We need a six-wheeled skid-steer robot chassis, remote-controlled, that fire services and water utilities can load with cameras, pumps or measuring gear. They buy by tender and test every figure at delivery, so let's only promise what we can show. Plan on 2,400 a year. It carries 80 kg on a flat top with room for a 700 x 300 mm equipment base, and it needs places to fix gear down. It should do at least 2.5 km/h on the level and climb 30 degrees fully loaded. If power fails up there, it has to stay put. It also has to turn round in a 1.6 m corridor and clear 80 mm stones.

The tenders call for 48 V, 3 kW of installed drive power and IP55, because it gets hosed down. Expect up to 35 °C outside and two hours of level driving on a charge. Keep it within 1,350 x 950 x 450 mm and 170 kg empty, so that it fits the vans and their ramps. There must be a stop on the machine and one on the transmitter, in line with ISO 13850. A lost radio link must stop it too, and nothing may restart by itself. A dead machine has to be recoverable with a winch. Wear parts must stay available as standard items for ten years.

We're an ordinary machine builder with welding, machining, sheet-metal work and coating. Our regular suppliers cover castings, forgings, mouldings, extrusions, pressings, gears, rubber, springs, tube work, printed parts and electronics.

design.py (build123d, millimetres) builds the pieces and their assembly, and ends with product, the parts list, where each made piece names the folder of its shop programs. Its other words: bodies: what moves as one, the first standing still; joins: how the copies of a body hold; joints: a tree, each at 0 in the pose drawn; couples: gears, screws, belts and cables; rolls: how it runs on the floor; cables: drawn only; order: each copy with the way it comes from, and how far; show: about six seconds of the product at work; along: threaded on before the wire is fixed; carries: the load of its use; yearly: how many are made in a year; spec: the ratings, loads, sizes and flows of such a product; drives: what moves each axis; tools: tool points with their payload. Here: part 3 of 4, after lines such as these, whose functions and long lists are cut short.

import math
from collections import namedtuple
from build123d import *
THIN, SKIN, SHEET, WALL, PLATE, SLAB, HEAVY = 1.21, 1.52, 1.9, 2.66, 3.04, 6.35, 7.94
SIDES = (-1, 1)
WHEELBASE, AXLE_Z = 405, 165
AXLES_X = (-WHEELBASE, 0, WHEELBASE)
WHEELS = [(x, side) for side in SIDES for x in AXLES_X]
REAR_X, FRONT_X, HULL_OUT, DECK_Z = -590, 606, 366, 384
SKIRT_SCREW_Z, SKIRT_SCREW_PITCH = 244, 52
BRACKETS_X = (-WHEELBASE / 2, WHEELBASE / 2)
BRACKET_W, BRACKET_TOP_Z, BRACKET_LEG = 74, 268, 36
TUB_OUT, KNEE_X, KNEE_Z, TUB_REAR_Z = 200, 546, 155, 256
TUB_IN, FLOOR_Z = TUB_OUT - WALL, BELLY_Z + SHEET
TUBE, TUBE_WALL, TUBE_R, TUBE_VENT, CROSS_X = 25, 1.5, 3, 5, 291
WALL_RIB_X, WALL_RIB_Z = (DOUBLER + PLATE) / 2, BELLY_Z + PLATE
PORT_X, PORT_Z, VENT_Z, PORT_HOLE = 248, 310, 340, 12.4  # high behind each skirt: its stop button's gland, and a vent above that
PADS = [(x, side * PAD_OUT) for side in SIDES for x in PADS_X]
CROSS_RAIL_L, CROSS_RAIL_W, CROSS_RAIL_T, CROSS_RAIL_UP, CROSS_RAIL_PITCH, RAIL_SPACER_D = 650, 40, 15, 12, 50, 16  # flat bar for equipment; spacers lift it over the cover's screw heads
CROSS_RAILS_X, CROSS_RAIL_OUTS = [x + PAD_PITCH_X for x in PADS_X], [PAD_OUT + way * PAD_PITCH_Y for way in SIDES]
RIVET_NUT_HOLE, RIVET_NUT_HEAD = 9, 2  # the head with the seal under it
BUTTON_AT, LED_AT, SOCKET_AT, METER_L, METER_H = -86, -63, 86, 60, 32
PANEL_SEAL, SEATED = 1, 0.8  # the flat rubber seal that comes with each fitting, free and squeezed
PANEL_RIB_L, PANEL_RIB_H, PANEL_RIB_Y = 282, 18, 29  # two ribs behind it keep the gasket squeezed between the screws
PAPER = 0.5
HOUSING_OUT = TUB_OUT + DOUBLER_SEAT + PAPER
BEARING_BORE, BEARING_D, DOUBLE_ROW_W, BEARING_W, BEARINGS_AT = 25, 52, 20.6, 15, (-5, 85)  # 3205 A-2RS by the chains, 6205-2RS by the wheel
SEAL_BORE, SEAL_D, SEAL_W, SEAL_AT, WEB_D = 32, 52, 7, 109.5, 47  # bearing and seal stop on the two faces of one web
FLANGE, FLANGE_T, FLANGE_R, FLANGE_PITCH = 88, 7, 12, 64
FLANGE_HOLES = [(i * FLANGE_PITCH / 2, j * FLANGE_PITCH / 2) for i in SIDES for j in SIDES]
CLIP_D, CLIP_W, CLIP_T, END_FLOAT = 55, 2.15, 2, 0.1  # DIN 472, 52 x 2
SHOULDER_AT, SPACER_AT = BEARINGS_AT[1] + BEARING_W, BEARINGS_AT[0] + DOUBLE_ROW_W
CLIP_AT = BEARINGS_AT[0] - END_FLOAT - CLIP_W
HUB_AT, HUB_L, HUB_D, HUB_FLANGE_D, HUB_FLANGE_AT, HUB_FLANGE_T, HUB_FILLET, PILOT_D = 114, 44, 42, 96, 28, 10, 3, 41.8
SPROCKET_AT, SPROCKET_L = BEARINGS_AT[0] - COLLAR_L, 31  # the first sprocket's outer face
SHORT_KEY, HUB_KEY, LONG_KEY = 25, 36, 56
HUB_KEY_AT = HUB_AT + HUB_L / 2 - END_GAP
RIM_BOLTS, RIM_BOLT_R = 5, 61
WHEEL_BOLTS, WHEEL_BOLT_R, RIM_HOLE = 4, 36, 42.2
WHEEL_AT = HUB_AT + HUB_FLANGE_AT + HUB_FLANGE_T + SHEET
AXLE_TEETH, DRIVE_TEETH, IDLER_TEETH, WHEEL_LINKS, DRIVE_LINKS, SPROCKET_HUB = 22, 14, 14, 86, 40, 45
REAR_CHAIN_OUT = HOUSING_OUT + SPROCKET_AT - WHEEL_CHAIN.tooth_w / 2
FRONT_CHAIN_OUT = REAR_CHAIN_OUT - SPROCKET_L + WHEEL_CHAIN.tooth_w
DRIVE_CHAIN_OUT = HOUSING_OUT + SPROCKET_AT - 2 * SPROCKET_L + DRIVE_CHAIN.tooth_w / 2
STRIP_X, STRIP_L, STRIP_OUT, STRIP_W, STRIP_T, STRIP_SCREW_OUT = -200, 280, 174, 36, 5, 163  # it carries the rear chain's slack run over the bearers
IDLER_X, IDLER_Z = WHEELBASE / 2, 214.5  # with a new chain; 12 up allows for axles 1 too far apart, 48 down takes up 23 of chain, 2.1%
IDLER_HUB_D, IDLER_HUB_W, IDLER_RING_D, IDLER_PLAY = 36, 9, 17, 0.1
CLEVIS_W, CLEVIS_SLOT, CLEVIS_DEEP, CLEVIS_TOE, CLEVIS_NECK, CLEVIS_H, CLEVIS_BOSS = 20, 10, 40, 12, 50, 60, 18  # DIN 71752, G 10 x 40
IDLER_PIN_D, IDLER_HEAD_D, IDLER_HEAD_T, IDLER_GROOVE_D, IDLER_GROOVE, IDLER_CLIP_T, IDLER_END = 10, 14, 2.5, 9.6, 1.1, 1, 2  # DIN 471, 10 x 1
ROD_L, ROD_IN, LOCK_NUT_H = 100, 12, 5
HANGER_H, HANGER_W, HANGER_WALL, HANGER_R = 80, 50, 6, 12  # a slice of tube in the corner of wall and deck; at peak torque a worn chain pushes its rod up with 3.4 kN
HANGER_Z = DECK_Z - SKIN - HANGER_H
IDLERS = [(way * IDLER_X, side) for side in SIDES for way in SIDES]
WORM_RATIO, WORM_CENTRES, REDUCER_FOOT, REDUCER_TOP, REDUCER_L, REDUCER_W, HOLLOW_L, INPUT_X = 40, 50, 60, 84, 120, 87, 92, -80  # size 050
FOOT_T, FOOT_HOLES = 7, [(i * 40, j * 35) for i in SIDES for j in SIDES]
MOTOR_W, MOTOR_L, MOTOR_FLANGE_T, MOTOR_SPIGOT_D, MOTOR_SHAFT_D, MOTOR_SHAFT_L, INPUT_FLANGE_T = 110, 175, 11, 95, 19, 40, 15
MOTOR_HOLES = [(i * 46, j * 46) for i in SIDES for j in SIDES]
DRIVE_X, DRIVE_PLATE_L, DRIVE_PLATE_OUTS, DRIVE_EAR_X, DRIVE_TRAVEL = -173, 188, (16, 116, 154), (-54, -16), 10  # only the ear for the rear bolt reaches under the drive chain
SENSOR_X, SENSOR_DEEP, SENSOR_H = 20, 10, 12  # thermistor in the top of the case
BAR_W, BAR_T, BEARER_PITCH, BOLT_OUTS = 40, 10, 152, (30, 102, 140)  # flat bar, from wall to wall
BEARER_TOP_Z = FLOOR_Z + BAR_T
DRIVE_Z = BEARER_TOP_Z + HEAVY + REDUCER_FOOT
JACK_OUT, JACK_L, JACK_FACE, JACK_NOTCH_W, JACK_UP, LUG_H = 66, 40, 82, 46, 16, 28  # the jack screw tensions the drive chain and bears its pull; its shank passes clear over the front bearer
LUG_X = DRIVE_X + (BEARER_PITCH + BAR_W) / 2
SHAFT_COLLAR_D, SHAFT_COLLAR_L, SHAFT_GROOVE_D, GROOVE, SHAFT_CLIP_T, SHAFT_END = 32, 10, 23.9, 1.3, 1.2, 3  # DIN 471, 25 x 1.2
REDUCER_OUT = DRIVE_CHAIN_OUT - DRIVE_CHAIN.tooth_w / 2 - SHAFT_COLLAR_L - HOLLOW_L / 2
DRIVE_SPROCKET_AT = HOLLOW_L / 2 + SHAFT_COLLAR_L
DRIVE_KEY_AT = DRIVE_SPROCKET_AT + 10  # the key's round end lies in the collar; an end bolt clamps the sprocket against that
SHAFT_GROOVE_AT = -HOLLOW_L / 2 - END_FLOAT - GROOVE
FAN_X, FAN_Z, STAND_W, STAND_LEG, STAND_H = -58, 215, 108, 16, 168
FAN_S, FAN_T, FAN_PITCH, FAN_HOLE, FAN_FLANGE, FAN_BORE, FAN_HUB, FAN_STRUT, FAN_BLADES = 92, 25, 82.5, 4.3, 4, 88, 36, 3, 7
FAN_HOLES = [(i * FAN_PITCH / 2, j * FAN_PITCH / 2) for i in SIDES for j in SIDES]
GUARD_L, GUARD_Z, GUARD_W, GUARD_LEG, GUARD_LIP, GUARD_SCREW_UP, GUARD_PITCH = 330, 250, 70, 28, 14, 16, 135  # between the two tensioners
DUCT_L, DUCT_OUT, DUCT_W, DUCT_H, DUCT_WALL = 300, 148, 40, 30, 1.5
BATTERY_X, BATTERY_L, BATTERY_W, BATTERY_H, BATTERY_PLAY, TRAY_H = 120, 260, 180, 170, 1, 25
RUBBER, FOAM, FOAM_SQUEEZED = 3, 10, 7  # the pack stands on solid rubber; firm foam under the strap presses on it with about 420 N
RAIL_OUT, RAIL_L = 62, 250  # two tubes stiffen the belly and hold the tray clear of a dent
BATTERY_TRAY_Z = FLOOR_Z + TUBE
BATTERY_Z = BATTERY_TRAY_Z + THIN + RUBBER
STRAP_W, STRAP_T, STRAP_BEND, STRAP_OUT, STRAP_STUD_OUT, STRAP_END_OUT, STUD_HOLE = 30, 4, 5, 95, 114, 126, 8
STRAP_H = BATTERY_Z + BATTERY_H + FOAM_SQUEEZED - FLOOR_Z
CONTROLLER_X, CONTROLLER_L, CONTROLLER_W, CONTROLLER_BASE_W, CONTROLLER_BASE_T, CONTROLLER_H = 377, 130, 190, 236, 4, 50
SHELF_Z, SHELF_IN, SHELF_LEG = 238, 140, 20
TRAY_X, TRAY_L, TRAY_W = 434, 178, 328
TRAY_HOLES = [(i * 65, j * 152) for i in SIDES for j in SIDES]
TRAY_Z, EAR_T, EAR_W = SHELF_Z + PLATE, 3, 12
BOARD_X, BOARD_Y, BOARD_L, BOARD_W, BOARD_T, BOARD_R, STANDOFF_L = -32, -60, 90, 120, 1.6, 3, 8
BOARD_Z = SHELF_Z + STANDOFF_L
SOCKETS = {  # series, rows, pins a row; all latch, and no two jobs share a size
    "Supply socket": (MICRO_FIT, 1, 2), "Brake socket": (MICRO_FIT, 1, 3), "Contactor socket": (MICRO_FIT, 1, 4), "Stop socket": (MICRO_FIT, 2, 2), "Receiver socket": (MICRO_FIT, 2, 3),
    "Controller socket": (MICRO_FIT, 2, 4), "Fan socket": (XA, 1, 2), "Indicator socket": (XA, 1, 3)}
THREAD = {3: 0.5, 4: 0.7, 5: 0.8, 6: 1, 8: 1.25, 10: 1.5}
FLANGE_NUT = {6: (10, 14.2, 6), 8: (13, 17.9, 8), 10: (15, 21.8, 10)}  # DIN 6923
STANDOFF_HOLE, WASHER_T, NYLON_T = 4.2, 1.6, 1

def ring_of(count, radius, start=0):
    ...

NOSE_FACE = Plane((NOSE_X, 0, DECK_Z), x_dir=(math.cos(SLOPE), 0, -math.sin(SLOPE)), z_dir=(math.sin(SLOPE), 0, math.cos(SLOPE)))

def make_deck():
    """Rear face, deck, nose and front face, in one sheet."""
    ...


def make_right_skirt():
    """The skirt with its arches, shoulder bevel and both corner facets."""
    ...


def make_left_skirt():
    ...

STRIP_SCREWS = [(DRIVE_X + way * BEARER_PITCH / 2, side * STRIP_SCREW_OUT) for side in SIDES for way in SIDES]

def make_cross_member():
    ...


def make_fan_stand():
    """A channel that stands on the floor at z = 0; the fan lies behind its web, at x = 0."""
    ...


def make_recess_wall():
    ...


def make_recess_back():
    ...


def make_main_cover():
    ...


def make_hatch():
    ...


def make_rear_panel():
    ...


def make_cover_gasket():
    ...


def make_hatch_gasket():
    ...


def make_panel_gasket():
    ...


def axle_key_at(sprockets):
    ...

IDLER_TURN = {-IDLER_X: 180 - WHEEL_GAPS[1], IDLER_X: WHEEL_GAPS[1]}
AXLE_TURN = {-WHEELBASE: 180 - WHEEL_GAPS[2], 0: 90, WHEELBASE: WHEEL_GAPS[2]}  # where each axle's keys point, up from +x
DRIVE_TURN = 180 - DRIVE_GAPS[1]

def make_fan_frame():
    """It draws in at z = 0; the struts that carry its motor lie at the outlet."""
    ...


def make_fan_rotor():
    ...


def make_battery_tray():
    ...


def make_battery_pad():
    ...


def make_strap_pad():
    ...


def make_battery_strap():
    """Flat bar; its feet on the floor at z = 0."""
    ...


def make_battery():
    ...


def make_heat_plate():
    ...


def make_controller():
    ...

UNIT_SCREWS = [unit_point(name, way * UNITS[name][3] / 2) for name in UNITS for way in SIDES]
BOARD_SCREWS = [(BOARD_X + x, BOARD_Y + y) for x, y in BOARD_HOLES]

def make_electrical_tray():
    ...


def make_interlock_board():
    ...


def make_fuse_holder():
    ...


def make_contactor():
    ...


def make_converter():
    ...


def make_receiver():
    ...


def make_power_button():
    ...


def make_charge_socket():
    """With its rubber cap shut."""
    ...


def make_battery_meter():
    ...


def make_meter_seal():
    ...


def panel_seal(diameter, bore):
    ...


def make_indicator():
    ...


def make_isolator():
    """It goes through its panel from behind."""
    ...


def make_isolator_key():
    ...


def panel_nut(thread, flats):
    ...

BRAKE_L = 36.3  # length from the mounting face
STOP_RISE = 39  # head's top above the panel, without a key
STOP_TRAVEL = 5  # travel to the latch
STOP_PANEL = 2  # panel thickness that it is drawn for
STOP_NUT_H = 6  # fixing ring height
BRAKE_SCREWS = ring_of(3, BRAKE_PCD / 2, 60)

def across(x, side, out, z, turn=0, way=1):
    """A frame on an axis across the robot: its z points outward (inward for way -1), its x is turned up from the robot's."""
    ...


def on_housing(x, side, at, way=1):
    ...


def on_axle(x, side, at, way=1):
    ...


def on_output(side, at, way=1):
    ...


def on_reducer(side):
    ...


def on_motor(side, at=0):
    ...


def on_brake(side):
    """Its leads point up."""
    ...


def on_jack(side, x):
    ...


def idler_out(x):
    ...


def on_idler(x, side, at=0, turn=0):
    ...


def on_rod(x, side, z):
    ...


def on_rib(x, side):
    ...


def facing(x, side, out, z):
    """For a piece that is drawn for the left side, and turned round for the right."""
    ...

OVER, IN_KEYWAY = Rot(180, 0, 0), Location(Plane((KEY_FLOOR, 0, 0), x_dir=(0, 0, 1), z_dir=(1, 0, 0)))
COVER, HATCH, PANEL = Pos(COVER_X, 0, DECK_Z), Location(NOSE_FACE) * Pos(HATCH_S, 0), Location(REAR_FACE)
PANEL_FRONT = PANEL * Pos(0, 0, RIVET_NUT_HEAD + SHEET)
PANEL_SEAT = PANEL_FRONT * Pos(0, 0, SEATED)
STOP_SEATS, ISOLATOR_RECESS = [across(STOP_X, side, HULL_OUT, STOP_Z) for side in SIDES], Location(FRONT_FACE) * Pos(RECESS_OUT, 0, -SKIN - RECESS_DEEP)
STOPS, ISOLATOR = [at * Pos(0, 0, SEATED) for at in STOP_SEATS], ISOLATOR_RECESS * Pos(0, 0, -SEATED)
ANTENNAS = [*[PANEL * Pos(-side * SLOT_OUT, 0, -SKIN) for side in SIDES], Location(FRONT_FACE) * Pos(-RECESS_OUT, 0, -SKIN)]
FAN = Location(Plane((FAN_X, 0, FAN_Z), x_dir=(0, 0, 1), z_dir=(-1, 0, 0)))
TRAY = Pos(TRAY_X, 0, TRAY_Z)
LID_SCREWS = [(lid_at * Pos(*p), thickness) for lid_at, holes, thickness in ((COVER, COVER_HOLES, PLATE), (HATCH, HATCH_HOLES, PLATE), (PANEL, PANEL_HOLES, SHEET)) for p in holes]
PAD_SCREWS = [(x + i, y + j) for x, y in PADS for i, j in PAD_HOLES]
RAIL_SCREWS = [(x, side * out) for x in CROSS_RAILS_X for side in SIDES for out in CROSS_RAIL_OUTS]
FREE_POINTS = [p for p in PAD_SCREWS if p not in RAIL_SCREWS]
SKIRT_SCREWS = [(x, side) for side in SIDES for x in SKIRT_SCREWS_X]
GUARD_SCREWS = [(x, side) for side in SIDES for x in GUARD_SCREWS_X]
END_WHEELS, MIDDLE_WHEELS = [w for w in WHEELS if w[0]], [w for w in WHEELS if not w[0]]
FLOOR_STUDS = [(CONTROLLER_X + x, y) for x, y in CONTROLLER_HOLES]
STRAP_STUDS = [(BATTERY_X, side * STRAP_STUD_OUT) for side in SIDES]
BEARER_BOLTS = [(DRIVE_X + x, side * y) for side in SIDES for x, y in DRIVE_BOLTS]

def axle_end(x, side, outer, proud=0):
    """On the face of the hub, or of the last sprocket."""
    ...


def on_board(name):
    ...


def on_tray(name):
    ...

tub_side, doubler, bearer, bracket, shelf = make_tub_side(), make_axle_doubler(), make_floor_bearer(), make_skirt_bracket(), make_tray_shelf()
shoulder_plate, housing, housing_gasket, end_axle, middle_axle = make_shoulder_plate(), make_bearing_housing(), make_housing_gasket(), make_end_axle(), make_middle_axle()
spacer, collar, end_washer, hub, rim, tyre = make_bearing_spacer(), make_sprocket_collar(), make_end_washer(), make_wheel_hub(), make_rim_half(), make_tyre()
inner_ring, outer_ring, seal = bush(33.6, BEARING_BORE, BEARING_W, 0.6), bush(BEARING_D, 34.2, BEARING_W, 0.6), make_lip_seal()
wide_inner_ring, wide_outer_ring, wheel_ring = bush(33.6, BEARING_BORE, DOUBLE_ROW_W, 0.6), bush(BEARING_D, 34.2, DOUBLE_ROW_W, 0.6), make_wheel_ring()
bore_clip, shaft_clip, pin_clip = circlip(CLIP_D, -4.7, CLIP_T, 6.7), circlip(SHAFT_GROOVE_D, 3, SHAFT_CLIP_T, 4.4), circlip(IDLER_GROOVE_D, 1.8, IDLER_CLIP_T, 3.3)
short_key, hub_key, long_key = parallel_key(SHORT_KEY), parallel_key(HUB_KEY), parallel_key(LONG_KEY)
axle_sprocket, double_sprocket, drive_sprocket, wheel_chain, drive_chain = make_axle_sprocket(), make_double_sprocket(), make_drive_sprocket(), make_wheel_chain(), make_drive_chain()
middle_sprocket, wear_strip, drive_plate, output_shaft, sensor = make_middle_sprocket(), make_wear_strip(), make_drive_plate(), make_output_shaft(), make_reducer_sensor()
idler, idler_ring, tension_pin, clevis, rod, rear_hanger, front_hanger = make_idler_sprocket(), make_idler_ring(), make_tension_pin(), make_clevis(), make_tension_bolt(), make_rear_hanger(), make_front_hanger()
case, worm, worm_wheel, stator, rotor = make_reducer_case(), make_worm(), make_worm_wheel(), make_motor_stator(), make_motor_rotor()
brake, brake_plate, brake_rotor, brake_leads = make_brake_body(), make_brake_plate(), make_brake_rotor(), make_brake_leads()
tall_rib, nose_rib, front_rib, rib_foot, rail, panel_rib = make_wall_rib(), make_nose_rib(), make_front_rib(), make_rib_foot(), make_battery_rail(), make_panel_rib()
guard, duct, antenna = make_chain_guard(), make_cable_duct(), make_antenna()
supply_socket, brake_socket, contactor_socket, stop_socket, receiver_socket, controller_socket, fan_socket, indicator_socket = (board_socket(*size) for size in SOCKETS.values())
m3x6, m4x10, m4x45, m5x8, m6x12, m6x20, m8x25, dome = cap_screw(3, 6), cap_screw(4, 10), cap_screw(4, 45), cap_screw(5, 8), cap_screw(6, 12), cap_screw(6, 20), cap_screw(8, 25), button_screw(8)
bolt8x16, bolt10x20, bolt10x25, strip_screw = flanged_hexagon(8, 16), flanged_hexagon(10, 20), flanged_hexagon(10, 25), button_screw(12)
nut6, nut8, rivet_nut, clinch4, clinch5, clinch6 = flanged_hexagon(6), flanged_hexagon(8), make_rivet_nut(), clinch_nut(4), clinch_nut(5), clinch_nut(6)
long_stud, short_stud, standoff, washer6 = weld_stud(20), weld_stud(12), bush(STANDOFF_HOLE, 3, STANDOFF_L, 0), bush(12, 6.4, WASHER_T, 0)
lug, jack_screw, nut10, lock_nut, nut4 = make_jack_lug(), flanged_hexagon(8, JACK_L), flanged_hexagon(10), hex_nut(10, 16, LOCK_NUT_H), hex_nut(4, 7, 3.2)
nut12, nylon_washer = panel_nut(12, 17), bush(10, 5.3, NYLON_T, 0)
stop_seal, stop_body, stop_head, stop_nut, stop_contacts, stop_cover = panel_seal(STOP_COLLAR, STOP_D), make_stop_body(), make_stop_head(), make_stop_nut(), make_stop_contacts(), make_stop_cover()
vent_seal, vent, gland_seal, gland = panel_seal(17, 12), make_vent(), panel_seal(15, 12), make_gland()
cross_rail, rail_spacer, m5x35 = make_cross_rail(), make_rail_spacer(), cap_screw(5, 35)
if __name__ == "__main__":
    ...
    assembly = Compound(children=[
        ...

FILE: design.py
        *[on_rib(WHEELBASE + WALL_RIB_X, side) * front_rib for side in SIDES],  # Front rib
        *[facing(-IDLER_X, side, TUB_IN, HANGER_Z + HANGER_H / 2) * rear_hanger for side in SIDES],  # Rear hanger
        *[facing(IDLER_X, side, TUB_IN, HANGER_Z + HANGER_H / 2) * front_hanger for side in SIDES],  # Front hanger
        *[Pos(DRIVE_X + way * BEARER_PITCH / 2, 0, FLOOR_Z) * bearer for way in SIDES],  # Floor bearer
        *[Pos(LUG_X, side * JACK_OUT, FLOOR_Z) * lug for side in SIDES],  # Jack lug
        Pos(CROSS_X, 0, DECK_Z - SKIN - TUBE / 2) * make_cross_member(),  # Cross member-1
        *[facing(x, side, TUB_OUT, BRACKET_TOP_Z) * bracket for side in SIDES for x in BRACKETS_X],  # Skirt bracket
        *[facing(TRAY_X, side, TUB_IN, SHELF_Z) * shelf for side in SIDES],  # Tray shelf
        *[Pos(BATTERY_X, side * RAIL_OUT, FLOOR_Z + TUBE / 2) * Rot(0, 0, 90) * rail for side in SIDES],  # Battery rail
        Pos(BATTERY_X, 0, BATTERY_TRAY_Z) * make_battery_tray(),  # Battery tray-1
        Pos(FAN_X, 0, FLOOR_Z) * make_fan_stand(),  # Fan stand-1
        *[Pos(*p, FLOOR_Z) * long_stud for p in FLOOR_STUDS],  # Floor stud
        *[Pos(*p, FLOOR_Z) * short_stud for p in STRAP_STUDS],  # Strap stud
        Location() * make_deck(),  # Deck-1
        Location() * make_right_skirt(),  # Right skirt-1
        Location() * make_left_skirt(),  # Left skirt-1
        ISOLATOR_RECESS * make_recess_wall(),  # Recess wall-1
        ISOLATOR_RECESS * Pos(0, 0, -SHEET) * make_recess_back(),  # Recess back-1
        *[across(x, side, HULL_OUT - 2 * SKIN, SKIRT_SCREW_Z, 0, -1) * clinch6 for x, side in SKIRT_SCREWS],  # Skirt nut
        *[across(x, side, HULL_OUT, SKIRT_SCREW_Z) * washer6 for x, side in SKIRT_SCREWS],  # Skirt washer
        *[across(x, side, HULL_OUT + WASHER_T, SKIRT_SCREW_Z) * m6x12 for x, side in SKIRT_SCREWS],  # Skirt screw
        COVER * make_cover_gasket(),  # Cover gasket-1
        COVER * Pos(0, 0, RIVET_NUT_HEAD) * make_main_cover(),  # Main cover-1
        HATCH * make_hatch_gasket(),  # Hatch gasket-1
        HATCH * Pos(0, 0, RIVET_NUT_HEAD) * make_hatch(),  # Hatch-1
        PANEL * make_panel_gasket(),  # Panel gasket-1
        PANEL * Pos(0, 0, RIVET_NUT_HEAD) * make_rear_panel(),  # Rear panel-1
        *[PANEL * Pos(0, way * PANEL_RIB_Y - SHEET / 2, RIVET_NUT_HEAD) * Rot(-90, 0, 0) * panel_rib for way in SIDES],  # Panel rib
        *[at * rivet_nut for at, _ in LID_SCREWS],  # Rivet nut
        *[at * Pos(0, 0, RIVET_NUT_HEAD + t) * washer6 for at, t in LID_SCREWS],  # Cover washer
        *[at * Pos(0, 0, RIVET_NUT_HEAD + t + WASHER_T) * m6x20 for at, t in LID_SCREWS],  # Cover screw
        *[Pos(*p, DECK_Z) * shoulder_plate for p in PADS],  # Shoulder plate
        *[Pos(*p, DECK_Z - SKIN) * OVER * clinch5 for p in PAD_SCREWS],  # Shoulder nut
        *[Pos(*p, DECK_Z + SHEET) * dome for p in FREE_POINTS],  # Shoulder screw
        *[Pos(*p, DECK_Z + SHEET) * rail_spacer for p in RAIL_SCREWS],  # Rail spacer
        *[Pos(x, 0, DECK_Z + SHEET + CROSS_RAIL_UP) * cross_rail for x in CROSS_RAILS_X],  # Cross rail
        *[Pos(*p, DECK_Z + SHEET + CROSS_RAIL_UP + CROSS_RAIL_T) * m5x35 for p in RAIL_SCREWS],  # Rail screw
        *[on_housing(*w, -PAPER) * housing_gasket for w in WHEELS],  # Housing gasket
        *[on_housing(*w, 0) * housing for w in WHEELS],  # Bearing housing
        *[on_housing(*w, FLANGE_T) * Pos(*p) * bolt8x16 for w in WHEELS for p in FLANGE_HOLES],  # Housing bolt
        *[on_housing(*w, BEARINGS_AT[0]) * wide_outer_ring for w in WHEELS],  # Double-row outer ring
        *[on_axle(*w, BEARINGS_AT[0]) * wide_inner_ring for w in WHEELS],  # Double-row inner ring
        *[on_housing(*w, BEARINGS_AT[1]) * outer_ring for w in WHEELS],  # Bearing outer ring
        *[on_axle(*w, BEARINGS_AT[1]) * inner_ring for w in WHEELS],  # Bearing inner ring
        *[on_housing(*w, CLIP_AT + CLIP_W - CLIP_T) * bore_clip for w in WHEELS],  # Bore circlip
        *[on_housing(*w, SEAL_AT, -1) * seal for w in WHEELS],  # Lip seal
        *[on_axle(*w, 0) * end_axle for w in END_WHEELS],  # End axle
        *[on_axle(*w, 0) * middle_axle for w in MIDDLE_WHEELS],  # Middle axle
        *[on_axle(*w, SPACER_AT) * spacer for w in WHEELS],  # Bearing spacer
        *[on_axle(*w, SPROCKET_AT) * collar for w in WHEELS],  # Sprocket collar
        *[on_axle(*w, axle_key_at(1)) * IN_KEYWAY * short_key for w in END_WHEELS],  # Short key
        *[on_axle(*w, axle_key_at(2)) * IN_KEYWAY * long_key for w in MIDDLE_WHEELS],  # Long key
        *[on_axle(*w, HUB_KEY_AT) * IN_KEYWAY * hub_key for w in WHEELS],  # Hub key
        *[(on_axle(x, side, SPROCKET_AT, -1) if x < 0 else on_axle(x, side, SPROCKET_AT - SPROCKET_L)) * axle_sprocket for x, side in END_WHEELS],  # Axle sprocket
        *[on_axle(*w, SPROCKET_AT - 2 * SPROCKET_L) * middle_sprocket for w in MIDDLE_WHEELS],  # Middle sprocket
        *[on_axle(*w, SPROCKET_AT, -1) * double_sprocket for w in MIDDLE_WHEELS],  # Double sprocket
        *[axle_end(*w, outer) * end_washer for w in WHEELS for outer in (0, 1)],  # End washer
        *[axle_end(*w, outer, SLAB) * bolt10x25 for w in WHEELS for outer in (0, 1)],  # End bolt
        *[on_axle(*w, HUB_AT) * hub for w in WHEELS],  # Wheel hub
        *[on_axle(*w, WHEEL_AT, way) * rim for w in WHEELS for way in SIDES],  # Rim half
        *[on_axle(*w, WHEEL_AT) * tyre for w in WHEELS],  # Tyre
        *[on_axle(*w, WHEEL_AT - SHEET, -1) * Pos(x, -y) * bolt8x16 for w in WHEELS for x, y in ring_of(RIM_BOLTS, RIM_BOLT_R)],  # Rim bolt
        *[on_axle(*w, WHEEL_AT + SHEET) * Pos(*p) * nut8 for w in WHEELS for p in ring_of(RIM_BOLTS, RIM_BOLT_R)],  # Rim nut
        *[on_axle(*w, WHEEL_AT + SHEET) * wheel_ring for w in WHEELS],  # Wheel ring
        *[on_axle(*w, WHEEL_AT + SHEET + PLATE) * Pos(*p) * bolt10x20 for w in WHEELS for p in ring_of(WHEEL_BOLTS, WHEEL_BOLT_R, 45)],  # Wheel bolt
        *[Pos(0, side * out, AXLE_Z) * Rot(90, turn, 0) * wheel_chain for side in SIDES for out, turn in ((REAR_CHAIN_OUT, 180), (FRONT_CHAIN_OUT, 0))],  # Wheel chain
        *[Pos(0, side * DRIVE_CHAIN_OUT, AXLE_Z) * Rot(90, 180, 0) * drive_chain for side in SIDES],  # Drive chain
        *[on_idler(x, side, 0, IDLER_TURN[x]) * idler for x, side in IDLERS],  # Idler sprocket
        *[on_idler(*i) * idler_ring for i in IDLERS],  # Idler ring
        *[on_idler(*i) * tension_pin for i in IDLERS],  # Tension pin
        *[on_idler(*i, -CLEVIS_W / 2 - IDLER_PLAY - IDLER_GROOVE) * pin_clip for i in IDLERS],  # Pin circlip
        *[on_rod(*i, IDLER_Z) * clevis for i in IDLERS],  # Clevis
        *[on_rod(*i, IDLER_Z + CLEVIS_H - ROD_IN + ROD_L) * rod for i in IDLERS],  # Tension bolt
        *[on_rod(*i, IDLER_Z + CLEVIS_H) * lock_nut for i in IDLERS],  # Clevis nut
        *[at * nut10 for i in IDLERS for at in (on_rod(*i, HANGER_Z) * OVER, on_rod(*i, HANGER_Z + HANGER_WALL))],  # Tension nut
        Pos(0, 0, BEARER_TOP_Z + STRIP_T) * OVER * wear_strip,  # Wear strip-1
        Pos(0, 0, BEARER_TOP_Z) * wear_strip,  # Wear strip-2
        *[Pos(*p, BEARER_TOP_Z + STRIP_T) * strip_screw for p in STRIP_SCREWS],  # Strip screw
        Pos(DRIVE_X, 0, BEARER_TOP_Z + HEAVY) * OVER * drive_plate,  # Drive plate-1
        Pos(DRIVE_X, 0, BEARER_TOP_Z) * drive_plate,  # Drive plate-2
        *[Pos(*p, BEARER_TOP_Z + HEAVY) * bolt8x16 for p in BEARER_BOLTS],  # Drive plate bolt
        *[on_jack(side, DRIVE_X + JACK_FACE + JACK_L) * jack_screw for side in SIDES],  # Jack screw
        *[on_jack(side, LUG_X + BAR_T) * nut8 for side in SIDES],  # Jack nut
        *[on_reducer(side) * case for side in SIDES],  # Reducer case
        *[on_reducer(side) * Pos(SENSOR_X, 0, REDUCER_TOP) * sensor for side in SIDES],  # Reducer sensor
        *[on_motor(side) * worm for side in SIDES],  # Worm
        *[on_output(side, 0) * worm_wheel for side in SIDES],  # Worm wheel
        *[on_reducer(side) * Pos(*p, -REDUCER_FOOT - HEAVY) * OVER * m8x25 for side in SIDES for p in FOOT_HOLES],  # Foot screw
        *[on_reducer(side) * Pos(*p, FOOT_T - REDUCER_FOOT) * nut8 for side in SIDES for p in FOOT_HOLES],  # Foot nut
        *[on_motor(side) * stator for side in SIDES],  # Motor stator
        *[on_motor(side) * rotor for side in SIDES],  # Motor rotor
        *[on_motor(side, MOTOR_FLANGE_T) * Pos(*p) * m8x25 for side in SIDES for p in MOTOR_HOLES],  # Motor screw
        *[on_brake(side) * brake for side in SIDES],  # Brake body
        *[on_brake(side) * brake_plate for side in SIDES],  # Brake plate
        *[on_brake(side) * brake_leads for side in SIDES],  # Brake leads
        *[on_brake(side) * Rot(0, 0, 180) * brake_rotor for side in SIDES],  # Brake disc
        *[on_motor(side, MOTOR_L + BRAKE_L) * Pos(*p) * m4x45 for side in SIDES for p in BRAKE_SCREWS],  # Brake screw
        *[on_output(side, 0) * output_shaft for side in SIDES],  # Output shaft
        *[on_output(side, 0) * IN_KEYWAY * long_key for side in SIDES],  # Long key
        *[on_output(side, DRIVE_KEY_AT) * IN_KEYWAY * hub_key for side in SIDES],  # Hub key
        *[on_output(side, DRIVE_SPROCKET_AT) * drive_sprocket for side in SIDES],  # Drive sprocket
        *[on_output(side, DRIVE_SPROCKET_AT + SPROCKET_L) * end_washer for side in SIDES],  # End washer
        *[on_output(side, DRIVE_SPROCKET_AT + SPROCKET_L + SLAB) * bolt10x25 for side in SIDES],  # End bolt
        *[on_output(side, SHAFT_GROOVE_AT + (GROOVE - SHAFT_CLIP_T) / 2) * shaft_clip for side in SIDES],  # Shaft circlip
        FAN * make_fan_frame(),  # Fan frame-1
        FAN * make_fan_rotor(),  # Fan rotor-1
        *[FAN * Pos(*p, -THIN) * OVER * m4x10 for p in FAN_HOLES],  # Fan screw
        *[FAN * Pos(*p, FAN_FLANGE) * nut4 for p in FAN_HOLES],  # Fan nut
        *[facing(0, side, TUB_IN, GUARD_Z) * guard for side in SIDES],  # Chain guard
        *[across(x, side, TUB_IN - THIN, GUARD_Z + GUARD_SCREW_UP, 0, -1) * clinch5 for x, side in GUARD_SCREWS],  # Guard nut
        *[across(x, side, TUB_OUT, GUARD_Z + GUARD_SCREW_UP) * nylon_washer for x, side in GUARD_SCREWS],  # Guard washer
        *[across(x, side, TUB_OUT + NYLON_T, GUARD_Z + GUARD_SCREW_UP) * m5x8 for x, side in GUARD_SCREWS],  # Guard screw
        *[Pos(0, side * DUCT_OUT, GUARD_Z) * duct for side in SIDES],  # Cable duct
        Pos(BATTERY_X, 0, BATTERY_TRAY_Z + THIN) * make_battery_pad(),  # Battery pad-1
        Pos(BATTERY_X, 0, BATTERY_Z) * make_battery(),  # Battery-1
        Pos(BATTERY_X, 0, FLOOR_Z + STRAP_H - FOAM) * make_strap_pad(),  # Strap pad-1
        Pos(BATTERY_X, 0, FLOOR_Z) * make_battery_strap(),  # Battery strap-1
        Pos(CONTROLLER_X, 0, FLOOR_Z) * make_heat_plate(),  # Heat plate-1
        Pos(CONTROLLER_X, 0, FLOOR_Z + SLAB) * make_controller(),  # Motor controller-1
        *[Pos(*p, FLOOR_Z + SLAB + CONTROLLER_BASE_T) * nut6 for p in FLOOR_STUDS],  # Stud nut
        *[Pos(*p, FLOOR_Z + STRAP_T) * nut6 for p in STRAP_STUDS],  # Stud nut
        Pos(TRAY_X, 0, SHELF_Z) * make_electrical_tray(),  # Electrical tray-1
        *[TRAY * Pos(*p, -PLATE - SKIN) * OVER * clinch5 for p in TRAY_HOLES],  # Shelf nut
        *[TRAY * Pos(*p) * m5x8 for p in TRAY_HOLES],  # Tray screw
        *[TRAY * Pos(*p, -PLATE) * OVER * clinch4 for p in UNIT_SCREWS],  # Unit nut
        *[TRAY * Pos(*p, EAR_T) * m4x10 for p in UNIT_SCREWS],  # Unit screw
        on_tray("Fuse holder") * make_fuse_holder(),  # Fuse holder-1
        on_tray("Contactor") * make_contactor(),  # Contactor-1
        on_tray("Converter") * make_converter(),  # Converter-1
        on_tray("Receiver") * make_receiver(),  # Receiver-1
        *[TRAY * Pos(*p, -PLATE) * standoff for p in BOARD_SCREWS],  # Board standoff
        Pos(TRAY_X + BOARD_X, BOARD_Y, BOARD_Z) * make_interlock_board(),  # Interlock board-1
        *[Pos(TRAY_X + x, y, BOARD_Z + BOARD_T) * m3x6 for x, y in BOARD_SCREWS],  # Board screw
        on_board("supply") * supply_socket,  # Supply socket-1
        *[on_board(f"{hand} brake") * brake_socket for hand in ("right", "left")],  # Brake socket
        on_board("contactor") * contactor_socket,  # Contactor socket-1
        *[on_board(f"{hand} stop") * stop_socket for hand in ("right", "left")],  # Stop socket
        on_board("receiver") * receiver_socket,  # Receiver socket-1
        on_board("controller") * controller_socket,  # Controller socket-1
        on_board("fan") * fan_socket,  # Fan socket-1
        on_board("indicator") * indicator_socket,  # Indicator socket-1
        PANEL_FRONT * Pos(BUTTON_AT, 0) * panel_seal(25, 22),  # Button seal-1
        PANEL_SEAT * Pos(BUTTON_AT, 0) * make_power_button(),  # Power button-1
        PANEL_FRONT * Pos(BUTTON_AT, 0, -SHEET) * OVER * panel_nut(22, 25),  # Button nut-1
        PANEL_FRONT * Pos(LED_AT, 0, -SHEET - 1) * make_indicator(),  # Indicator-1
        PANEL_FRONT * make_meter_seal(),  # Meter seal-1
        PANEL_SEAT * make_battery_meter(),  # Battery meter-1
        PANEL_FRONT * Pos(SOCKET_AT, 0) * panel_seal(35, 24),  # Socket seal-1
        PANEL_SEAT * Pos(SOCKET_AT, 0) * make_charge_socket(),  # Charge socket-1
        PANEL_FRONT * Pos(SOCKET_AT, 0, -SHEET) * OVER * panel_nut(24, 28),  # Socket nut-1
        *[at * antenna for at in ANTENNAS],  # Antenna
        *[at * stop_seal for at in STOP_SEATS],  # Stop seal
        *[at * stop_body for at in STOPS],  # Stop button
        *[at * stop_head for at in STOPS],  # Stop mushroom
        *[at * Pos(0, 0, STOP_PANEL - SKIN) * stop_nut for at in STOP_SEATS],  # Stop nut
        *[at * stop_contacts for at in STOPS],  # Stop contacts
        *[at * stop_cover for at in STOPS],  # Stop cover
        ISOLATOR * make_isolator(),  # Isolator-1
        ISOLATOR_RECESS * Pos(0, 0, -SHEET) * OVER * panel_seal(32, 22),  # Isolator seal-1
        ISOLATOR_RECESS * panel_nut(22, 27),  # Isolator nut-1
        ISOLATOR * make_isolator_key(),  # Isolator key-1
        *[across(PORT_X, side, TUB_OUT, VENT_Z) * vent_seal for side in SIDES],  # Vent seal
        *[across(PORT_X, side, TUB_OUT + SEATED, VENT_Z) * vent for side in SIDES],  # Vent
        *[across(PORT_X, side, TUB_OUT, PORT_Z) * gland_seal for side in SIDES],  # Gland seal
        *[across(PORT_X, side, TUB_OUT + SEATED, PORT_Z) * gland for side in SIDES],  # Gland
        *[across(PORT_X, side, TUB_IN, z, 0, -1) * nut12 for side in SIDES for z in (PORT_Z, VENT_Z)],  # Port nut
    ])


TAN, BLACK, ZINC, BLACK_ZINC, STAINLESS = "#c4b292 paint", "black paint", "zinc steel", "black zinc steel", "stainless steel"
STEEL, ALUMINIUM = "mild steel S235", "aluminium 5052-H32"
SIDE_NAMES, AXLE_NAMES = {-1: "right", 1: "left"}, dict(zip(AXLES_X, ("rear", "middle", "front")))
MOTOR_RPM, PAYLOAD_KG = 3000, 80
RATED_NM, PEAK_NM = 75, 134  # the reducer's rating to 1400 rpm, which falls to 59 at full speed; the motor's 4.8 N m through 40:1 at 70%. The 30 degree climb with payload takes 66


def made(name, material, finish):
    return {name: {"folder": name.lower().replace(" ", "_"), "material": material, "finish": finish}}

def bought(name, what, finish, material=None, grams=None, threads=(), **more):
    sizes = {"material": material, "grams": grams, "threads": list(threads)}
    return {name: {"bought": what, "finish": finish, **{key: value for key, value in sizes.items() if value}, **more}}


def thread(male, size, start, end, pitch=None, at=(0, 0)):
    return {"male": male, "d": size, "pitch": pitch or THREAD[size], "from": [*at, start], "to": [*at, end]}


def flange_bolt(name, size, length, grams, finish=ZINC, patch=True):
    return bought(name, f"hex flange bolt M{size} x {length}, class 8.8, zinc plated, DIN 6921" + patch * ", with a locking and sealing patch", finish, "steel, class 8.8", grams, [thread(True, size, -2 * THREAD[size], -length)])


def flange_nut(name, size, grams, finish=ZINC):
    return bought(name, f"serrated flange nut M{size}, class 8, zinc plated, DIN 6923", finish, "steel, class 8", grams, [thread(False, size, 0, FLANGE_NUT[size][2])])


def copies(name, first, last=None):
    return [f"{name}-{k}" for k in range(first, (last or first) + 1)]


def share(name, k, each=1):
    """The copies of the k-th wheel, side or tensioner, counted from 0."""
    return copies(name, k * each + 1, (k + 1) * each)


def wheel_name(k):
    x, side = WHEELS[k]
    return f"{SIDE_NAMES[side]} {AXLE_NAMES[x]} wheel"


def idler_name(k):
    x, side = IDLERS[k]
    return f"{SIDE_NAMES[side]} {'front' if x > 0 else 'rear'} idler"


def axle_parts(k):
    """The axle of a wheel, its inner key, and its sprockets from the wall inward."""
    if WHEELS[k] in END_WHEELS:
        n = END_WHEELS.index(WHEELS[k]) + 1
        return f"End axle-{n}", f"Short key-{n}", [f"Axle sprocket-{n}"]
    n = MIDDLE_WHEELS.index(WHEELS[k]) + 1
    return f"Middle axle-{n}", f"Long key-{n}", [f"Double sprocket-{n}", f"Middle sprocket-{n}"]


REDUCER = "worm gearbox reducer NMRV 050, 40:1, hollow output 25, input 19"
MOTOR = "brushless DC motor 48 V 1.5 kW 3000 rpm, 110 frame, with Hall sensors, winding thermistor and tail shaft"
BRAKE = "spring-applied brake 4 N m, 24 V, bore 14, 87 x 36.3"
STOP_UNIT = "emergency stop button 22 mm, 40 mm head, twist release, 2 NC, with sealed rear cover, IP65"
ISOLATOR_UNIT = "battery isolator switch 60 V 200 A, M22 neck, removable key, IP67"
BUTTON_UNIT = "panel push button 22 mm, latching, flush, 5 A, black, with panel seal, IP65"
SOCKET_UNIT = "charging socket 60 V 15 A with rubber cap and panel seal, IP67"
METER_UNIT = "snap-in battery meter 48 V, 60 x 32, with panel seal, IP65"
VENT_UNIT = "membrane vent M12 x 1.5, IP67"
GLAND_UNIT = "cable gland M12 x 1.5 with seal, for 3 to 6.5, IP68"
IDLER_UNIT = "idler sprocket 08B-1, 14 teeth, on a sealed ball bearing 6200, bore 10"
CLEVIS_UNIT = "clevis DIN 71752 G 10 x 40, M10, zinc plated"
DOUBLE_ROW = "double-row angular ball bearing 3205 A-2RS, 25 x 52 x 20.6"
FAN_UNIT = "axial fan 92 x 92 x 25, 24 V 3 W, 87 m3/h"
SEALED = {"Button": BUTTON_UNIT, "Socket": SOCKET_UNIT, "Meter": METER_UNIT, "Stop": STOP_UNIT, "Isolator": ISOLATOR_UNIT, "Vent": VENT_UNIT, "Gland": GLAND_UNIT}
INPUT_THREADS = [{"male": False, "d": 8, "pitch": THREAD[8], "from": [INPUT_X, y, WORM_CENTRES + z], "to": [INPUT_X + INPUT_FLANGE_T, y, WORM_CENTRES + z]} for y, z in MOTOR_HOLES]

PIECES = [
    *[made(name, STEEL, TAN) for name in ("Tub floor", "Tub side", "Axle doubler", "Wall rib", "Floor bearer", "Jack lug", "Cross member", "Skirt bracket", "Tray shelf", "Battery tray", "Deck", "Right skirt", "Left skirt",
                                           "Nose rib", "Front rib", "Rib foot", "Rear hanger", "Front hanger", "Battery rail", "Fan stand", "Recess wall", "Recess back", "Rear panel", "Panel rib")],
    *[made(name, ALUMINIUM, TAN) for name in ("Main cover", "Hatch", "Shoulder plate")],
    *[made(name, ALUMINIUM, "aluminium") for name in ("Chain guard", "Heat plate", "Electrical tray")], made("Drive plate", "aluminium 6061-T6", "aluminium"), made("Cross rail", "aluminium 6061-T6", "aluminium"),
    *[made(name, "foam", "black closed-cell EPDM foam") for name in ("Cover gasket", "Hatch gasket", "Panel gasket", "Strap pad")], made("Battery pad", "rubber EPDM", "black rubber"),
    *[made(name, STEEL, ZINC) for name in ("Battery strap", "Bearing spacer", "Sprocket collar", "Rail spacer")], *[made(name, STEEL, "#101216 paint") for name in ("End washer", "Wheel ring")],
    *[made(name, "alloy steel 42CrMo4", "nickel") for name in ("End axle", "Middle axle")],
    made("Output shaft", "steel C45", "blackened steel"), made("Wheel hub", "steel C45", BLACK), made("Rim half", "structural steel S355", "#101216 paint"),
    made("Bearing housing", "aluminium A380", "aluminium"), made("Housing gasket", "card", "grey card"),
    made("Wear strip", "acetal (POM)", "white plastic"), made("Interlock board", "FR4", "green plastic"),
    bought("Tyre", "flat-free industrial lug tyre 330 x 110, foam core, for a split rim", "black rubber", "rubber", 3300),
    bought("Bearing outer ring", "BEARING 6205", "steel"), bought("Bearing inner ring", "BEARING 6205", "steel"),
    bought("Double-row outer ring", DOUBLE_ROW, "steel", "bearing steel 100Cr6", 120), bought("Double-row inner ring", DOUBLE_ROW, "steel", "bearing steel 100Cr6", 60),
    bought("Lip seal", "rotary shaft seal 32 x 52 x 7, type AS, nbr", "black rubber", "rubber", 19),
    bought("Bore circlip", "bore circlip DIN 472 52 x 2, groove 55 x 2.15", "blackened spring steel", "spring steel", 8.8, flexible=True),
    bought("Shaft circlip", "shaft circlip DIN 471 25 x 1.2, groove 23.9 x 1.3", "blackened spring steel", "spring steel", 1.8, flexible=True),
    bought("Pin circlip", "shaft circlip DIN 471 10 x 1, groove 9.6 x 1.1", "blackened spring steel", "spring steel", 0.3, flexible=True),
    *[bought(name, f"parallel key DIN6885 A 8 x 7 x {length}, steel C45", "bright steel", "steel C45", round(0.42 * length)) for name, length in (("Short key", SHORT_KEY), ("Hub key", HUB_KEY), ("Long key", LONG_KEY))],
    bought("Axle sprocket", "sprocket 08B-1, 22 teeth, bore 25, keyway 8", "steel", "steel C45", 510),
    bought("Double sprocket", "double sprocket for two chains 08B-1, 22 teeth, bore 25, keyway 8", "steel", "steel C45", 760),
    bought("Middle sprocket", "sprocket 10B-1, 22 teeth, bore 25, keyway 8", "steel", "steel C45", 790),
    bought("Drive sprocket", "sprocket 10B-1, 14 teeth, bore 25, keyway 8", "steel", "steel C45", 400),
    bought("Idler sprocket", IDLER_UNIT, "steel", "steel C45", 115), bought("Idler ring", IDLER_UNIT, "steel", "bearing steel 100Cr6", 11),
    bought("Clevis", CLEVIS_UNIT, ZINC, "steel", 112, [thread(False, 10, CLEVIS_DEEP, CLEVIS_H)]), bought("Tension pin", "clevis pin 10 x 23 with head and circlip groove, zinc plated", ZINC, "steel", 17),
    bought("Tension bolt", f"ROD M10x{ROD_L}", ZINC), bought("Clevis nut", "ISO4035 M10", ZINC),
    bought("Wheel chain", f"roller chain 08B-1, simplex, {WHEEL_LINKS} pitches", "grey steel", "steel", 760),
    bought("Drive chain", f"roller chain 10B-1, simplex, {DRIVE_LINKS} pitches", "grey steel", "steel", 590),
    bought("Reducer case", REDUCER, "#2f5c8f paint", "aluminium A380", 2000, [*INPUT_THREADS, thread(False, 6, REDUCER_TOP, REDUCER_TOP - SENSOR_DEEP, at=(SENSOR_X, 0))]),
    bought("Worm", REDUCER, "steel", "case-hardening steel 16MnCr5", 450),
    bought("Worm wheel", REDUCER, "bronze", "phosphor bronze", 1050),
    bought("Motor stator", MOTOR, BLACK, "steel", 4000, [thread(False, 4, MOTOR_L, MOTOR_L - 12, at=p) for p in BRAKE_SCREWS]), bought("Motor rotor", MOTOR, "steel", "steel", 1500),
    bought("Brake body", BRAKE, ZINC, STEEL, 613), bought("Brake plate", BRAKE, "nitrided grey steel", STEEL, 207),
    bought("Brake disc", BRAKE, "black linings", "steel hub, aluminium disc with linings", 80), bought("Brake leads", BRAKE, "red silicone", "copper wire in silicone", 0.31),
    bought("Reducer sensor", "screw-in NTC thermistor 10 k, M6, to 150 C", "nickel", "brass C360", 8, [thread(True, 6, 0, 2 - SENSOR_DEEP)]),
    bought("Fan frame", FAN_UNIT, "black plastic", "PBT-GF30", 50), bought("Fan rotor", FAN_UNIT, "dark grey plastic", "PBT-GF30", 34),
    bought("Battery", "lithium iron phosphate battery pack 48 V 30 Ah with 80 A protection board, thermistors, switch input and fused charge port", "#23364f plastic", "ABS", 14000),
    bought("Motor controller", "two-channel brushless motor controller 48 V 2 x 50 A with CAN, PWM, RS-232, RS-485, current limits by speed and by thermistor, latching overheat stop, enable input with start from neutral only, brake contact and overvoltage clamp", "aluminium", "aluminium 6063-T6", 1500),
    bought("Fuse holder", "ANL fuse 100 A 80 V in its holder", "black plastic", "PBT-GF30", 110),
    bought("Isolator", ISOLATOR_UNIT, "black plastic", "PA6-GF30", 170, [thread(True, 22, 0, 14, 1.5)]), bought("Isolator key", ISOLATOR_UNIT, "red plastic", "PA6-GF30", 10),
    bought("Isolator nut", ISOLATOR_UNIT, "nickel", "brass C360", 8, [thread(False, 22, 0, 4, 1.5)]),
    bought("Contactor", "DC contactor 60 V 200 A with precharge resistor and mirror contact, coil 24 V 7 W", "black plastic", "PBT-GF30", 430),
    bought("Converter", "DC-DC converter 48 V to 24 V 5 A with fused input lead", "aluminium", "aluminium A380", 270),
    bought("Receiver", "radio control receiver 2.4 GHz 5 V with three antenna sockets, two switched outputs and failsafe", "black plastic", "ABS", 18),
    bought("Cable duct", f"self-adhesive slotted cable duct {DUCT_W} x {DUCT_H}, {DUCT_L} long", "grey plastic", "PVC", 55),
    *[bought(name, f"latching board socket {series.name}, {rows} x {pins} pins, with its plug", "black plastic", "PA6 V0", round(series.grams * (rows * pins + 1), 1)) for name, (series, rows, pins) in SOCKETS.items()],
    bought("Power button", BUTTON_UNIT, "black plastic", "aluminium 6061-T6", 25, [thread(True, 22, 0, -16, 1)]),
    bought("Button nut", "panel nut M22 x 1", "nickel", "brass C360", 4, [thread(False, 22, 0, 4, 1)]),
    bought("Charge socket", SOCKET_UNIT, "black rubber", "PA6", 30, [thread(True, 24, 0, -16, 1)]),
    bought("Socket nut", "panel nut M24 x 1", "nickel", "brass C360", 7, [thread(False, 24, 0, 4, 1)]),
    bought("Battery meter", METER_UNIT, "#1c1c20 plastic", "ABS", 25),
    bought("Indicator", "LED 3", "#b0a070 plastic"),
    bought("Antenna", "flat potted antenna 2.4 GHz, self-adhesive, IP67", "#1e1410 plastic", "PC", 18),
    bought("Stop button", STOP_UNIT, "yellow plastic", "PA6", 14, [thread(True, 22, -13, -0.5, 1.5)]), bought("Stop mushroom", STOP_UNIT, "red plastic", "PA6", 14),
    bought("Stop nut", STOP_UNIT, "grey plastic", "PA6", 4, [thread(False, 22, -STOP_PANEL - STOP_NUT_H, -STOP_PANEL, 1.5)]), bought("Stop contacts", STOP_UNIT, "grey plastic", "PA6", 28),
    bought("Stop cover", STOP_UNIT, "black rubber", "rubber EPDM", 22),
    bought("Vent", VENT_UNIT, "black plastic", "PA6", 3, [thread(True, 12, 0, -10, 1.5)]),
    bought("Gland", GLAND_UNIT, "black plastic", "PA6", 4, [thread(True, 12, 0, -8, 1.5)]),
    *[bought(f"{name} seal", what, "black rubber", "rubber EPDM") for name, what in SEALED.items()],
    bought("Port nut", "panel nut M12 x 1.5", "nickel", "brass C360", 4, [thread(False, 12, 0, 4, 1.5)]),
    bought("Rivet nut", "closed-end blind rivet nut M6, flat head with a seal under it, sheet 0.5-3, steel", ZINC, ZINC, 6, [thread(False, 6, -7, -17.5)]),
    *[bought(name, f"weld stud M6 x {length}, ISO 13918 PT, steel 4.8, copper plated", "copper plated steel", STEEL, grams, [thread(True, 6, 2, length)])
      for name, length, grams in (("Floor stud", 20, 3.7), ("Strap stud", 12, 2.3))],
    flange_bolt("Housing bolt", 8, 16, 15.9), flange_bolt("Drive plate bolt", 8, 16, 15.9), flange_bolt("Jack screw", 8, JACK_L, 23, patch=False),
    flange_bolt("Rim bolt", 8, 16, 15.9, BLACK_ZINC, patch=False), flange_bolt("Wheel bolt", 10, 20, 27.6, BLACK_ZINC), flange_bolt("End bolt", 10, 25, 30, BLACK_ZINC),
    flange_nut("Rim nut", 8, 7.9, BLACK_ZINC), flange_nut("Foot nut", 8, 7.9), flange_nut("Jack nut", 8, 7.9), flange_nut("Stud nut", 6, 3.8), flange_nut("Tension nut", 10, 13),
    # Socket screws without a serrated nut go in with medium thread locker, which the joins leave out
    bought("Cover screw", "ISO4762 M6x20", STAINLESS), bought("Cover washer", "ISO7089 M6", STAINLESS), bought("Skirt screw", "ISO4762 M6x12", STAINLESS), bought("Skirt washer", "ISO7089 M6", STAINLESS),
    bought("Shoulder screw", "ISO7380 M5x8", TAN), bought("Rail screw", "ISO4762 M5x35", STAINLESS), bought("Foot screw", "ISO4762 M8x25", ZINC), bought("Motor screw", "ISO4762 M8x25", ZINC),
    bought("Brake screw", "ISO4762 M4x45", ZINC), bought("Guard screw", "ISO4762 M5x8", STAINLESS), bought("Guard washer", "NYLON M5", "white plastic"),
    bought("Tray screw", "ISO4762 M5x8", STAINLESS), bought("Unit screw", "ISO4762 M4x10", ZINC),
    bought("Strip screw", "ISO7380 M5x12", STAINLESS), bought("Fan screw", "ISO4762 M4x10", ZINC), bought("Fan nut", "ISO4032 M4", ZINC),
    bought("Board screw", "ISO4762 M3x6", ZINC), bought("Board standoff", "STANDOFF M3x8", ZINC), bought("Skirt nut", "CLINCH M6", ZINC), bought("Unit nut", "CLINCH M4", ZINC),
    *[bought(name, "CLINCH M5", ZINC) for name in ("Shoulder nut", "Guard nut", "Shelf nut")],
]

# What turns, and what turns it
bodies, joints, couples, drives = {"hull": ["Tub floor-1"]}, [], [], []


def hinge(name, parts, at, axis=(0, 1, 0)):
    bodies[name] = parts
    joints.append({"name": name, "type": "hinge", "on": "hull", "moves": name, "at": list(at), "axis": list(axis)})


for k, (x, side) in enumerate(WHEELS):
    shaft, key, sprockets = axle_parts(k)
    each = {"Double-row inner ring": 1, "Bearing inner ring": 1, "Bearing spacer": 1, "Sprocket collar": 1, "Hub key": 1, "End washer": 2, "End bolt": 2, "Wheel hub": 1, "Rim half": 2, "Tyre": 1,
            "Rim bolt": RIM_BOLTS, "Rim nut": RIM_BOLTS, "Wheel ring": 1, "Wheel bolt": WHEEL_BOLTS}
    hinge(wheel_name(k), [shaft, key, *sprockets, *[copy for name, count in each.items() for copy in share(name, k, count)]], (x, side * (HOUSING_OUT + SHOULDER_AT / 2), AXLE_Z))
for k, (x, side) in enumerate(IDLERS):
    hinge(idler_name(k), share("Idler sprocket", k), (x, side * idler_out(x), IDLER_Z))
hinge("fan", ["Fan rotor-1"], FAN.position, (1, 0, 0))
for k, side in enumerate(SIDES):
    n, drive, motor = k + 1, f"{SIDE_NAMES[side]} drive", f"{SIDE_NAMES[side]} motor"
    hinge(drive, [f"Worm wheel-{n}", f"Output shaft-{n}", f"Long key-{n + 2}", f"Hub key-{n + 6}", f"Drive sprocket-{n}", f"End washer-{n + 12}", f"End bolt-{n + 12}", f"Shaft circlip-{n}"],
          (DRIVE_X, side * REDUCER_OUT, DRIVE_Z))
    hinge(motor, [f"Motor rotor-{n}", f"Worm-{n}", f"Brake disc-{n}"], (DRIVE_X + INPUT_X, side * REDUCER_OUT, DRIVE_Z + WORM_CENTRES), (1, 0, 0))
    drives.append({"joint": drive, "by": [f"Motor stator-{n}", f"Motor rotor-{n}"], "rated": RATED_NM, "peak": PEAK_NM, "speed": MOTOR_RPM * 6 / WORM_RATIO, "brake": True})
    couples += [{"follows": motor, "drive": drive, "ratio": WORM_RATIO, "between": [f"Worm-{n}", f"Worm wheel-{n}"], "unit": True},
                {"follows": wheel_name(3 * k + 1), "drive": drive, "between": [f"Middle sprocket-{n}", f"Drive sprocket-{n}"], "belt": f"Drive chain-{n}"}]
    for end in (0, 1):  # an idler runs on the chain's back, which is listed as a crossed belt
        chained = {"drive": wheel_name(3 * k + 1), "belt": f"Wheel chain-{2 * k + end + 1}"}
        couples += [{"follows": wheel_name(3 * k + 2 * end), "between": [f"Axle sprocket-{2 * k + end + 1}", f"Double sprocket-{n}"], **chained},
                    {"follows": idler_name(2 * k + end), "between": [f"Idler sprocket-{2 * k + end + 1}", f"Double sprocket-{n}"], "crossed": True, **chained}]
bodies["isolator"] = ["Isolator key-1"]
joints.append({"name": "isolator", "type": "hinge", "on": "hull", "moves": "isolator", "at": list(ISOLATOR.position), "axis": [1, 0, 0], "range": [0, 90]})
for k, side in enumerate(SIDES):
    stop = f"{SIDE_NAMES[side]} stop button"
    bodies[stop] = [f"Stop mushroom-{k + 1}"]
    joints.append({"name": stop, "type": "slide", "on": "hull", "moves": stop, "at": list((STOPS[k] * Pos(0, 0, STOP_RISE)).position), "axis": [0, -side, 0], "range": [0, STOP_TRAVEL]})


def joined(how, parts, *onto):
    """Each of the parts to the copies it sits on, which share them evenly."""
    return [[part, onto[k * len(onto) // len(parts)], how] for k, part in enumerate(parts)]


WALLS, SKIRTS, RAILS = copies("Tub side", 1, 2), ["Right skirt-1", "Left skirt-1"], copies("Battery rail", 1, 2)
JACK_LUGS, STUDS = copies("Jack lug", 1, 2), copies("Floor stud", 1, 4) + copies("Strap stud", 1, 2)
RIBS = [rib for k in range(2) for rib in (*share("Wall rib", k, 4), *share("Nose rib", k), *share("Front rib", k))]
HANGERS = [f"{end} hanger-{n}" for n in (1, 2) for end in ("Rear", "Front")]
BOARD_SOCKETS = [f"{name}-1" for name in SOCKETS] + ["Brake socket-2", "Stop socket-2"]
joins = [  # MIG seams, tight all round the tub; the studs are stud-welded, the panel's ribs stitched
    *[["Tub floor-1", part, "weld"] for part in (*WALLS, *copies("Floor bearer", 1, 2), *JACK_LUGS, *RAILS, "Fan stand-1", *STUDS, "Deck-1")], *joined("weld", RAILS, "Battery tray-1"),
    *joined("weld", copies("Axle doubler", 1, 6), *WALLS), *joined("weld", copies("Skirt bracket", 1, 4), *WALLS), *joined("weld", copies("Tray shelf", 1, 2), *WALLS),
    *joined("weld", WALLS, "Cross member-1"), *[["Deck-1", part, "weld"] for part in (*WALLS, *SKIRTS, *RIBS, *HANGERS, "Recess wall-1")], ["Recess back-1", "Recess wall-1", "weld"],
    *joined("weld", RIBS, *WALLS), *joined("weld", RIBS, *copies("Axle doubler", 1, 6)), *joined("weld", RIBS, *copies("Rib foot", 1, 6)), *joined("weld", copies("Rib foot", 1, 6), *WALLS),
    *joined("weld", HANGERS, *WALLS), *joined("weld", copies("Panel rib", 1, 2), "Rear panel-1"), *joined("solder", BOARD_SOCKETS, "Interlock board-1"),
    *joined("weld", 2 * copies("Floor bearer", 1, 2), *WALLS), *joined("weld", JACK_LUGS, "Floor bearer-2"),
    *joined("crimp", copies("Rivet nut", 1, len(LID_SCREWS)), "Deck-1"), *joined("press", copies("Shoulder nut", 1, len(PAD_SCREWS)), "Deck-1"),
    *joined("press", copies("Skirt nut", 1, 8), *copies("Skirt bracket", 1, 4)), *joined("press", copies("Guard nut", 1, 6), *copies("Chain guard", 1, 2)),
    *joined("press", copies("Shelf nut", 1, 4), *2 * copies("Tray shelf", 1, 2)), *joined("press", copies("Unit nut", 1, len(UNIT_SCREWS)) + copies("Board standoff", 1, 4), "Electrical tray-1"),
    *joined("press", copies("Lip seal", 1, 6), *copies("Bearing housing", 1, 6)),
    *[join for name in ("Bearing inner ring", "Double-row inner ring") for join in joined("press", copies(name, 1, 6), *[axle_parts(k)[0] for k in range(6)])],
    *joined("snap", copies("Bore circlip", 1, 6), *copies("Bearing housing", 1, 6)), *joined("snap", copies("Shaft circlip", 1, 2), *copies("Output shaft", 1, 2)),
    *joined("snap", copies("Pin circlip", 1, 4), *copies("Tension pin", 1, 4)),
    *joined("glue", ["Cover gasket-1", "Hatch gasket-1", "Panel gasket-1", *copies("Antenna", 1, 3)], "Deck-1"), *joined("glue", copies("Cable duct", 1, 2), *copies("Chain guard", 1, 2)),
    ["Battery pad-1", "Battery tray-1", "glue"], ["Strap pad-1", "Battery strap-1", "glue"], ["Indicator-1", "Rear panel-1", "glue"], ["Battery meter-1", "Rear panel-1", "snap"],
]

# Order of assembly
TOP, BELOW, AHEAD, BEHIND = (0, 0, 1), (0, 0, -1), (1, 0, 0), (-1, 0, 0)
NOSE_UP = tuple(NOSE_FACE.z_dir)


def put(parts, way=None, travel=30):
    return {"put": [parts] if isinstance(parts, str) else parts, **({"from": list(way), "travel": travel} if way else {})}


def group(name, steps, *place, **path):
    return [{"group": name, "steps": steps}, {**put("@" + name, *place), **path}]


def radial(turn):
    return math.cos(math.radians(turn)), 0, math.sin(math.radians(turn))


def each_side(name, count, way=1, travel=30):
    return [put(share(name, k, count), (0, way * side, 0), travel) for k, side in enumerate(SIDES)]


def lowered(part, side, inward):
    """Down through an opening in the deck, then out to its place by the wall."""
    return {"put": [part], "path": [[0, -side * inward, 0], [0, 0, 300]]}


def axle_steps(k):
    (x, side), (shaft, key, sprockets), n = WHEELS[k], axle_parts(k), k + 1
    outside, inside = (0, side, 0), (0, -side, 0)
    inner, outer = ([f"{name} outer ring-{n}", f"{name} inner ring-{n}"] for name in ("Double-row", "Bearing"))
    # The bearings are pressed onto the axle by their inner rings; the whole then slides into the housing, up to its web
    cartridge = group(f"axle with bearings {n}", [put(shaft), put(outer, inside, 200), put(f"Bearing spacer-{n}", inside, 180), put(inner, inside, 110)], inside, 180)
    return [*group(f"axle unit {n}", [put(f"Bearing housing-{n}"), *cartridge, put(f"Bore circlip-{n}", inside, 90), put(f"Lip seal-{n}", outside, 60), put(f"Sprocket collar-{n}", inside, 85),
                                      put(key, radial(AXLE_TURN[x]), 50), put(f"Housing gasket-{n}", inside, 90)], outside, 100),
            put(share("Housing bolt", k, 4), outside), *[lowered(part, side, inward) for part, inward in zip(sprockets, (55,) if x else (2 * SPROCKET_L, SPROCKET_L))],
            *[lowered(f"{name}-{2 * n - 1}", side, 45) for name in ("End washer", "End bolt")]]


def idler_steps(k):
    """It goes in low, and up through its hanger."""
    (x, side), n = IDLERS[k], k + 1
    steps = [put(f"Clevis-{n}"), put([f"Idler sprocket-{n}", f"Idler ring-{n}"], BELOW, 50), put(f"Tension pin-{n}", (0, side, 0)), put(f"Pin circlip-{n}", (0, -side, 0), 10),
             put(f"Tension bolt-{n}", TOP, 20), put(f"Clevis nut-{n}", TOP, 95), put(f"Tension nut-{2 * n - 1}", TOP, 75)]
    inward = [0, -side * (35 if x > 0 else 60), 0]
    return [*group(f"tensioner {n}", steps, path=[[0, 0, -64], inward, [0, 0, 300]]), {"put": [f"Tension nut-{2 * n}"], "path": [[0, 0, 56], inward, [0, 0, 60]]}]


def with_nuts(name, k, nuts, nuts_from, *place):
    """A bracket that gets its clinch nuts before it is welded in."""
    return group(f"{name.lower()} {k + 1}", [put(f"{name}-{k + 1}"), put(nuts, nuts_from, 10)], *place)


def drive_steps(k):
    n, outside, inside = k + 1, (0, SIDES[k], 0), (0, -SIDES[k], 0)
    steps = [put([f"Reducer case-{n}", f"Worm-{n}", f"Worm wheel-{n}"]), put([f"Motor stator-{n}", f"Motor rotor-{n}"], BEHIND, 50), put(share("Motor screw", k, 4), BEHIND, 190),
             put([f"Brake {part}-{n}" for part in ("body", "plate", "disc", "leads")], BEHIND), put(share("Brake screw", k, 3), BEHIND, 50),
             *group(f"output shaft {n}", [put(f"Output shaft-{n}"), put([f"Long key-{n + 2}", f"Hub key-{n + 6}"], radial(DRIVE_TURN), 20)], outside, 110),
             put(f"Shaft circlip-{n}", inside, 10), put(f"Drive sprocket-{n}", outside, 40), put(f"End washer-{n + 12}", outside, 10), put(f"End bolt-{n + 12}", outside), put(f"Reducer sensor-{n}", TOP),
             put(f"Drive plate-{n}", BELOW), *[put(share("Foot nut", k, 4)[j::2], (0, way, 0)) for j, way in enumerate(SIDES)], put(share("Foot screw", k, 4), BELOW)]
    return [*group(f"drive {n}", steps, path=[[0, 0, 20], [-60, -8 * SIDES[k], 0], [0, 0, 300]]), {"put": [f"Drive chain-{n}"], "in_place": "opened"},
            *group(f"jack {n}", [put(f"Jack screw-{n}"), put(f"Jack nut-{n}", BEHIND, 40)], AHEAD, 26), put(share("Drive plate bolt", k, 3), TOP)]


def guard_steps(k):
    n, side = k + 1, SIDES[k]
    return [*group(f"guard {n}", [put(f"Chain guard-{n}"), put(share("Guard nut", k, 3), (0, -side, 0), 10), put(f"Cable duct-{n}", TOP)],
                   path=[[0, 0, 45], [0, -45 * side, 0], [0, 0, 150]]),
            *[put(share(name, k, 3), (0, side, 0)) for name in ("Guard washer", "Guard screw")]]


def wheel_steps(k):
    (x, side), n = WHEELS[k], k + 1
    outside, inside = (0, side, 0), (0, -side, 0)
    return [put(f"Hub key-{n}", radial(AXLE_TURN[x]), 20), put(f"Wheel hub-{n}", outside, 50), put(f"End washer-{2 * n}", outside, 10), put(f"End bolt-{2 * n}", outside),
            *group(f"wheel {n}", [put(f"Rim half-{2 * n - 1}"), put(f"Tyre-{n}", outside, 120), put(f"Rim half-{2 * n}", outside, 70), put(share("Rim bolt", k, RIM_BOLTS), inside),
                                  put(share("Rim nut", k, RIM_BOLTS), outside)], outside, 120),
            put(f"Wheel ring-{n}", outside, 70), put(share("Wheel bolt", k, WHEEL_BOLTS), outside)]


def lid_steps(first, last, way):
    return [put(copies("Cover washer", first, last), way, 10), put(copies("Cover screw", first, last), way)]


order = [
    put("Tub floor-1"), put(copies("Floor bearer", 1, 2), TOP), put(JACK_LUGS + STUDS, TOP), *group("battery bed", [put("Battery tray-1"), put(RAILS, BELOW)], TOP, 60), put("Fan stand-1", TOP),
    *each_side("Tub side", 1), *each_side("Axle doubler", 3), *each_side("Rib foot", 3), *[put(RIBS[6 * k:6 * k + 6], (0, side, 0)) for k, side in enumerate(SIDES)],
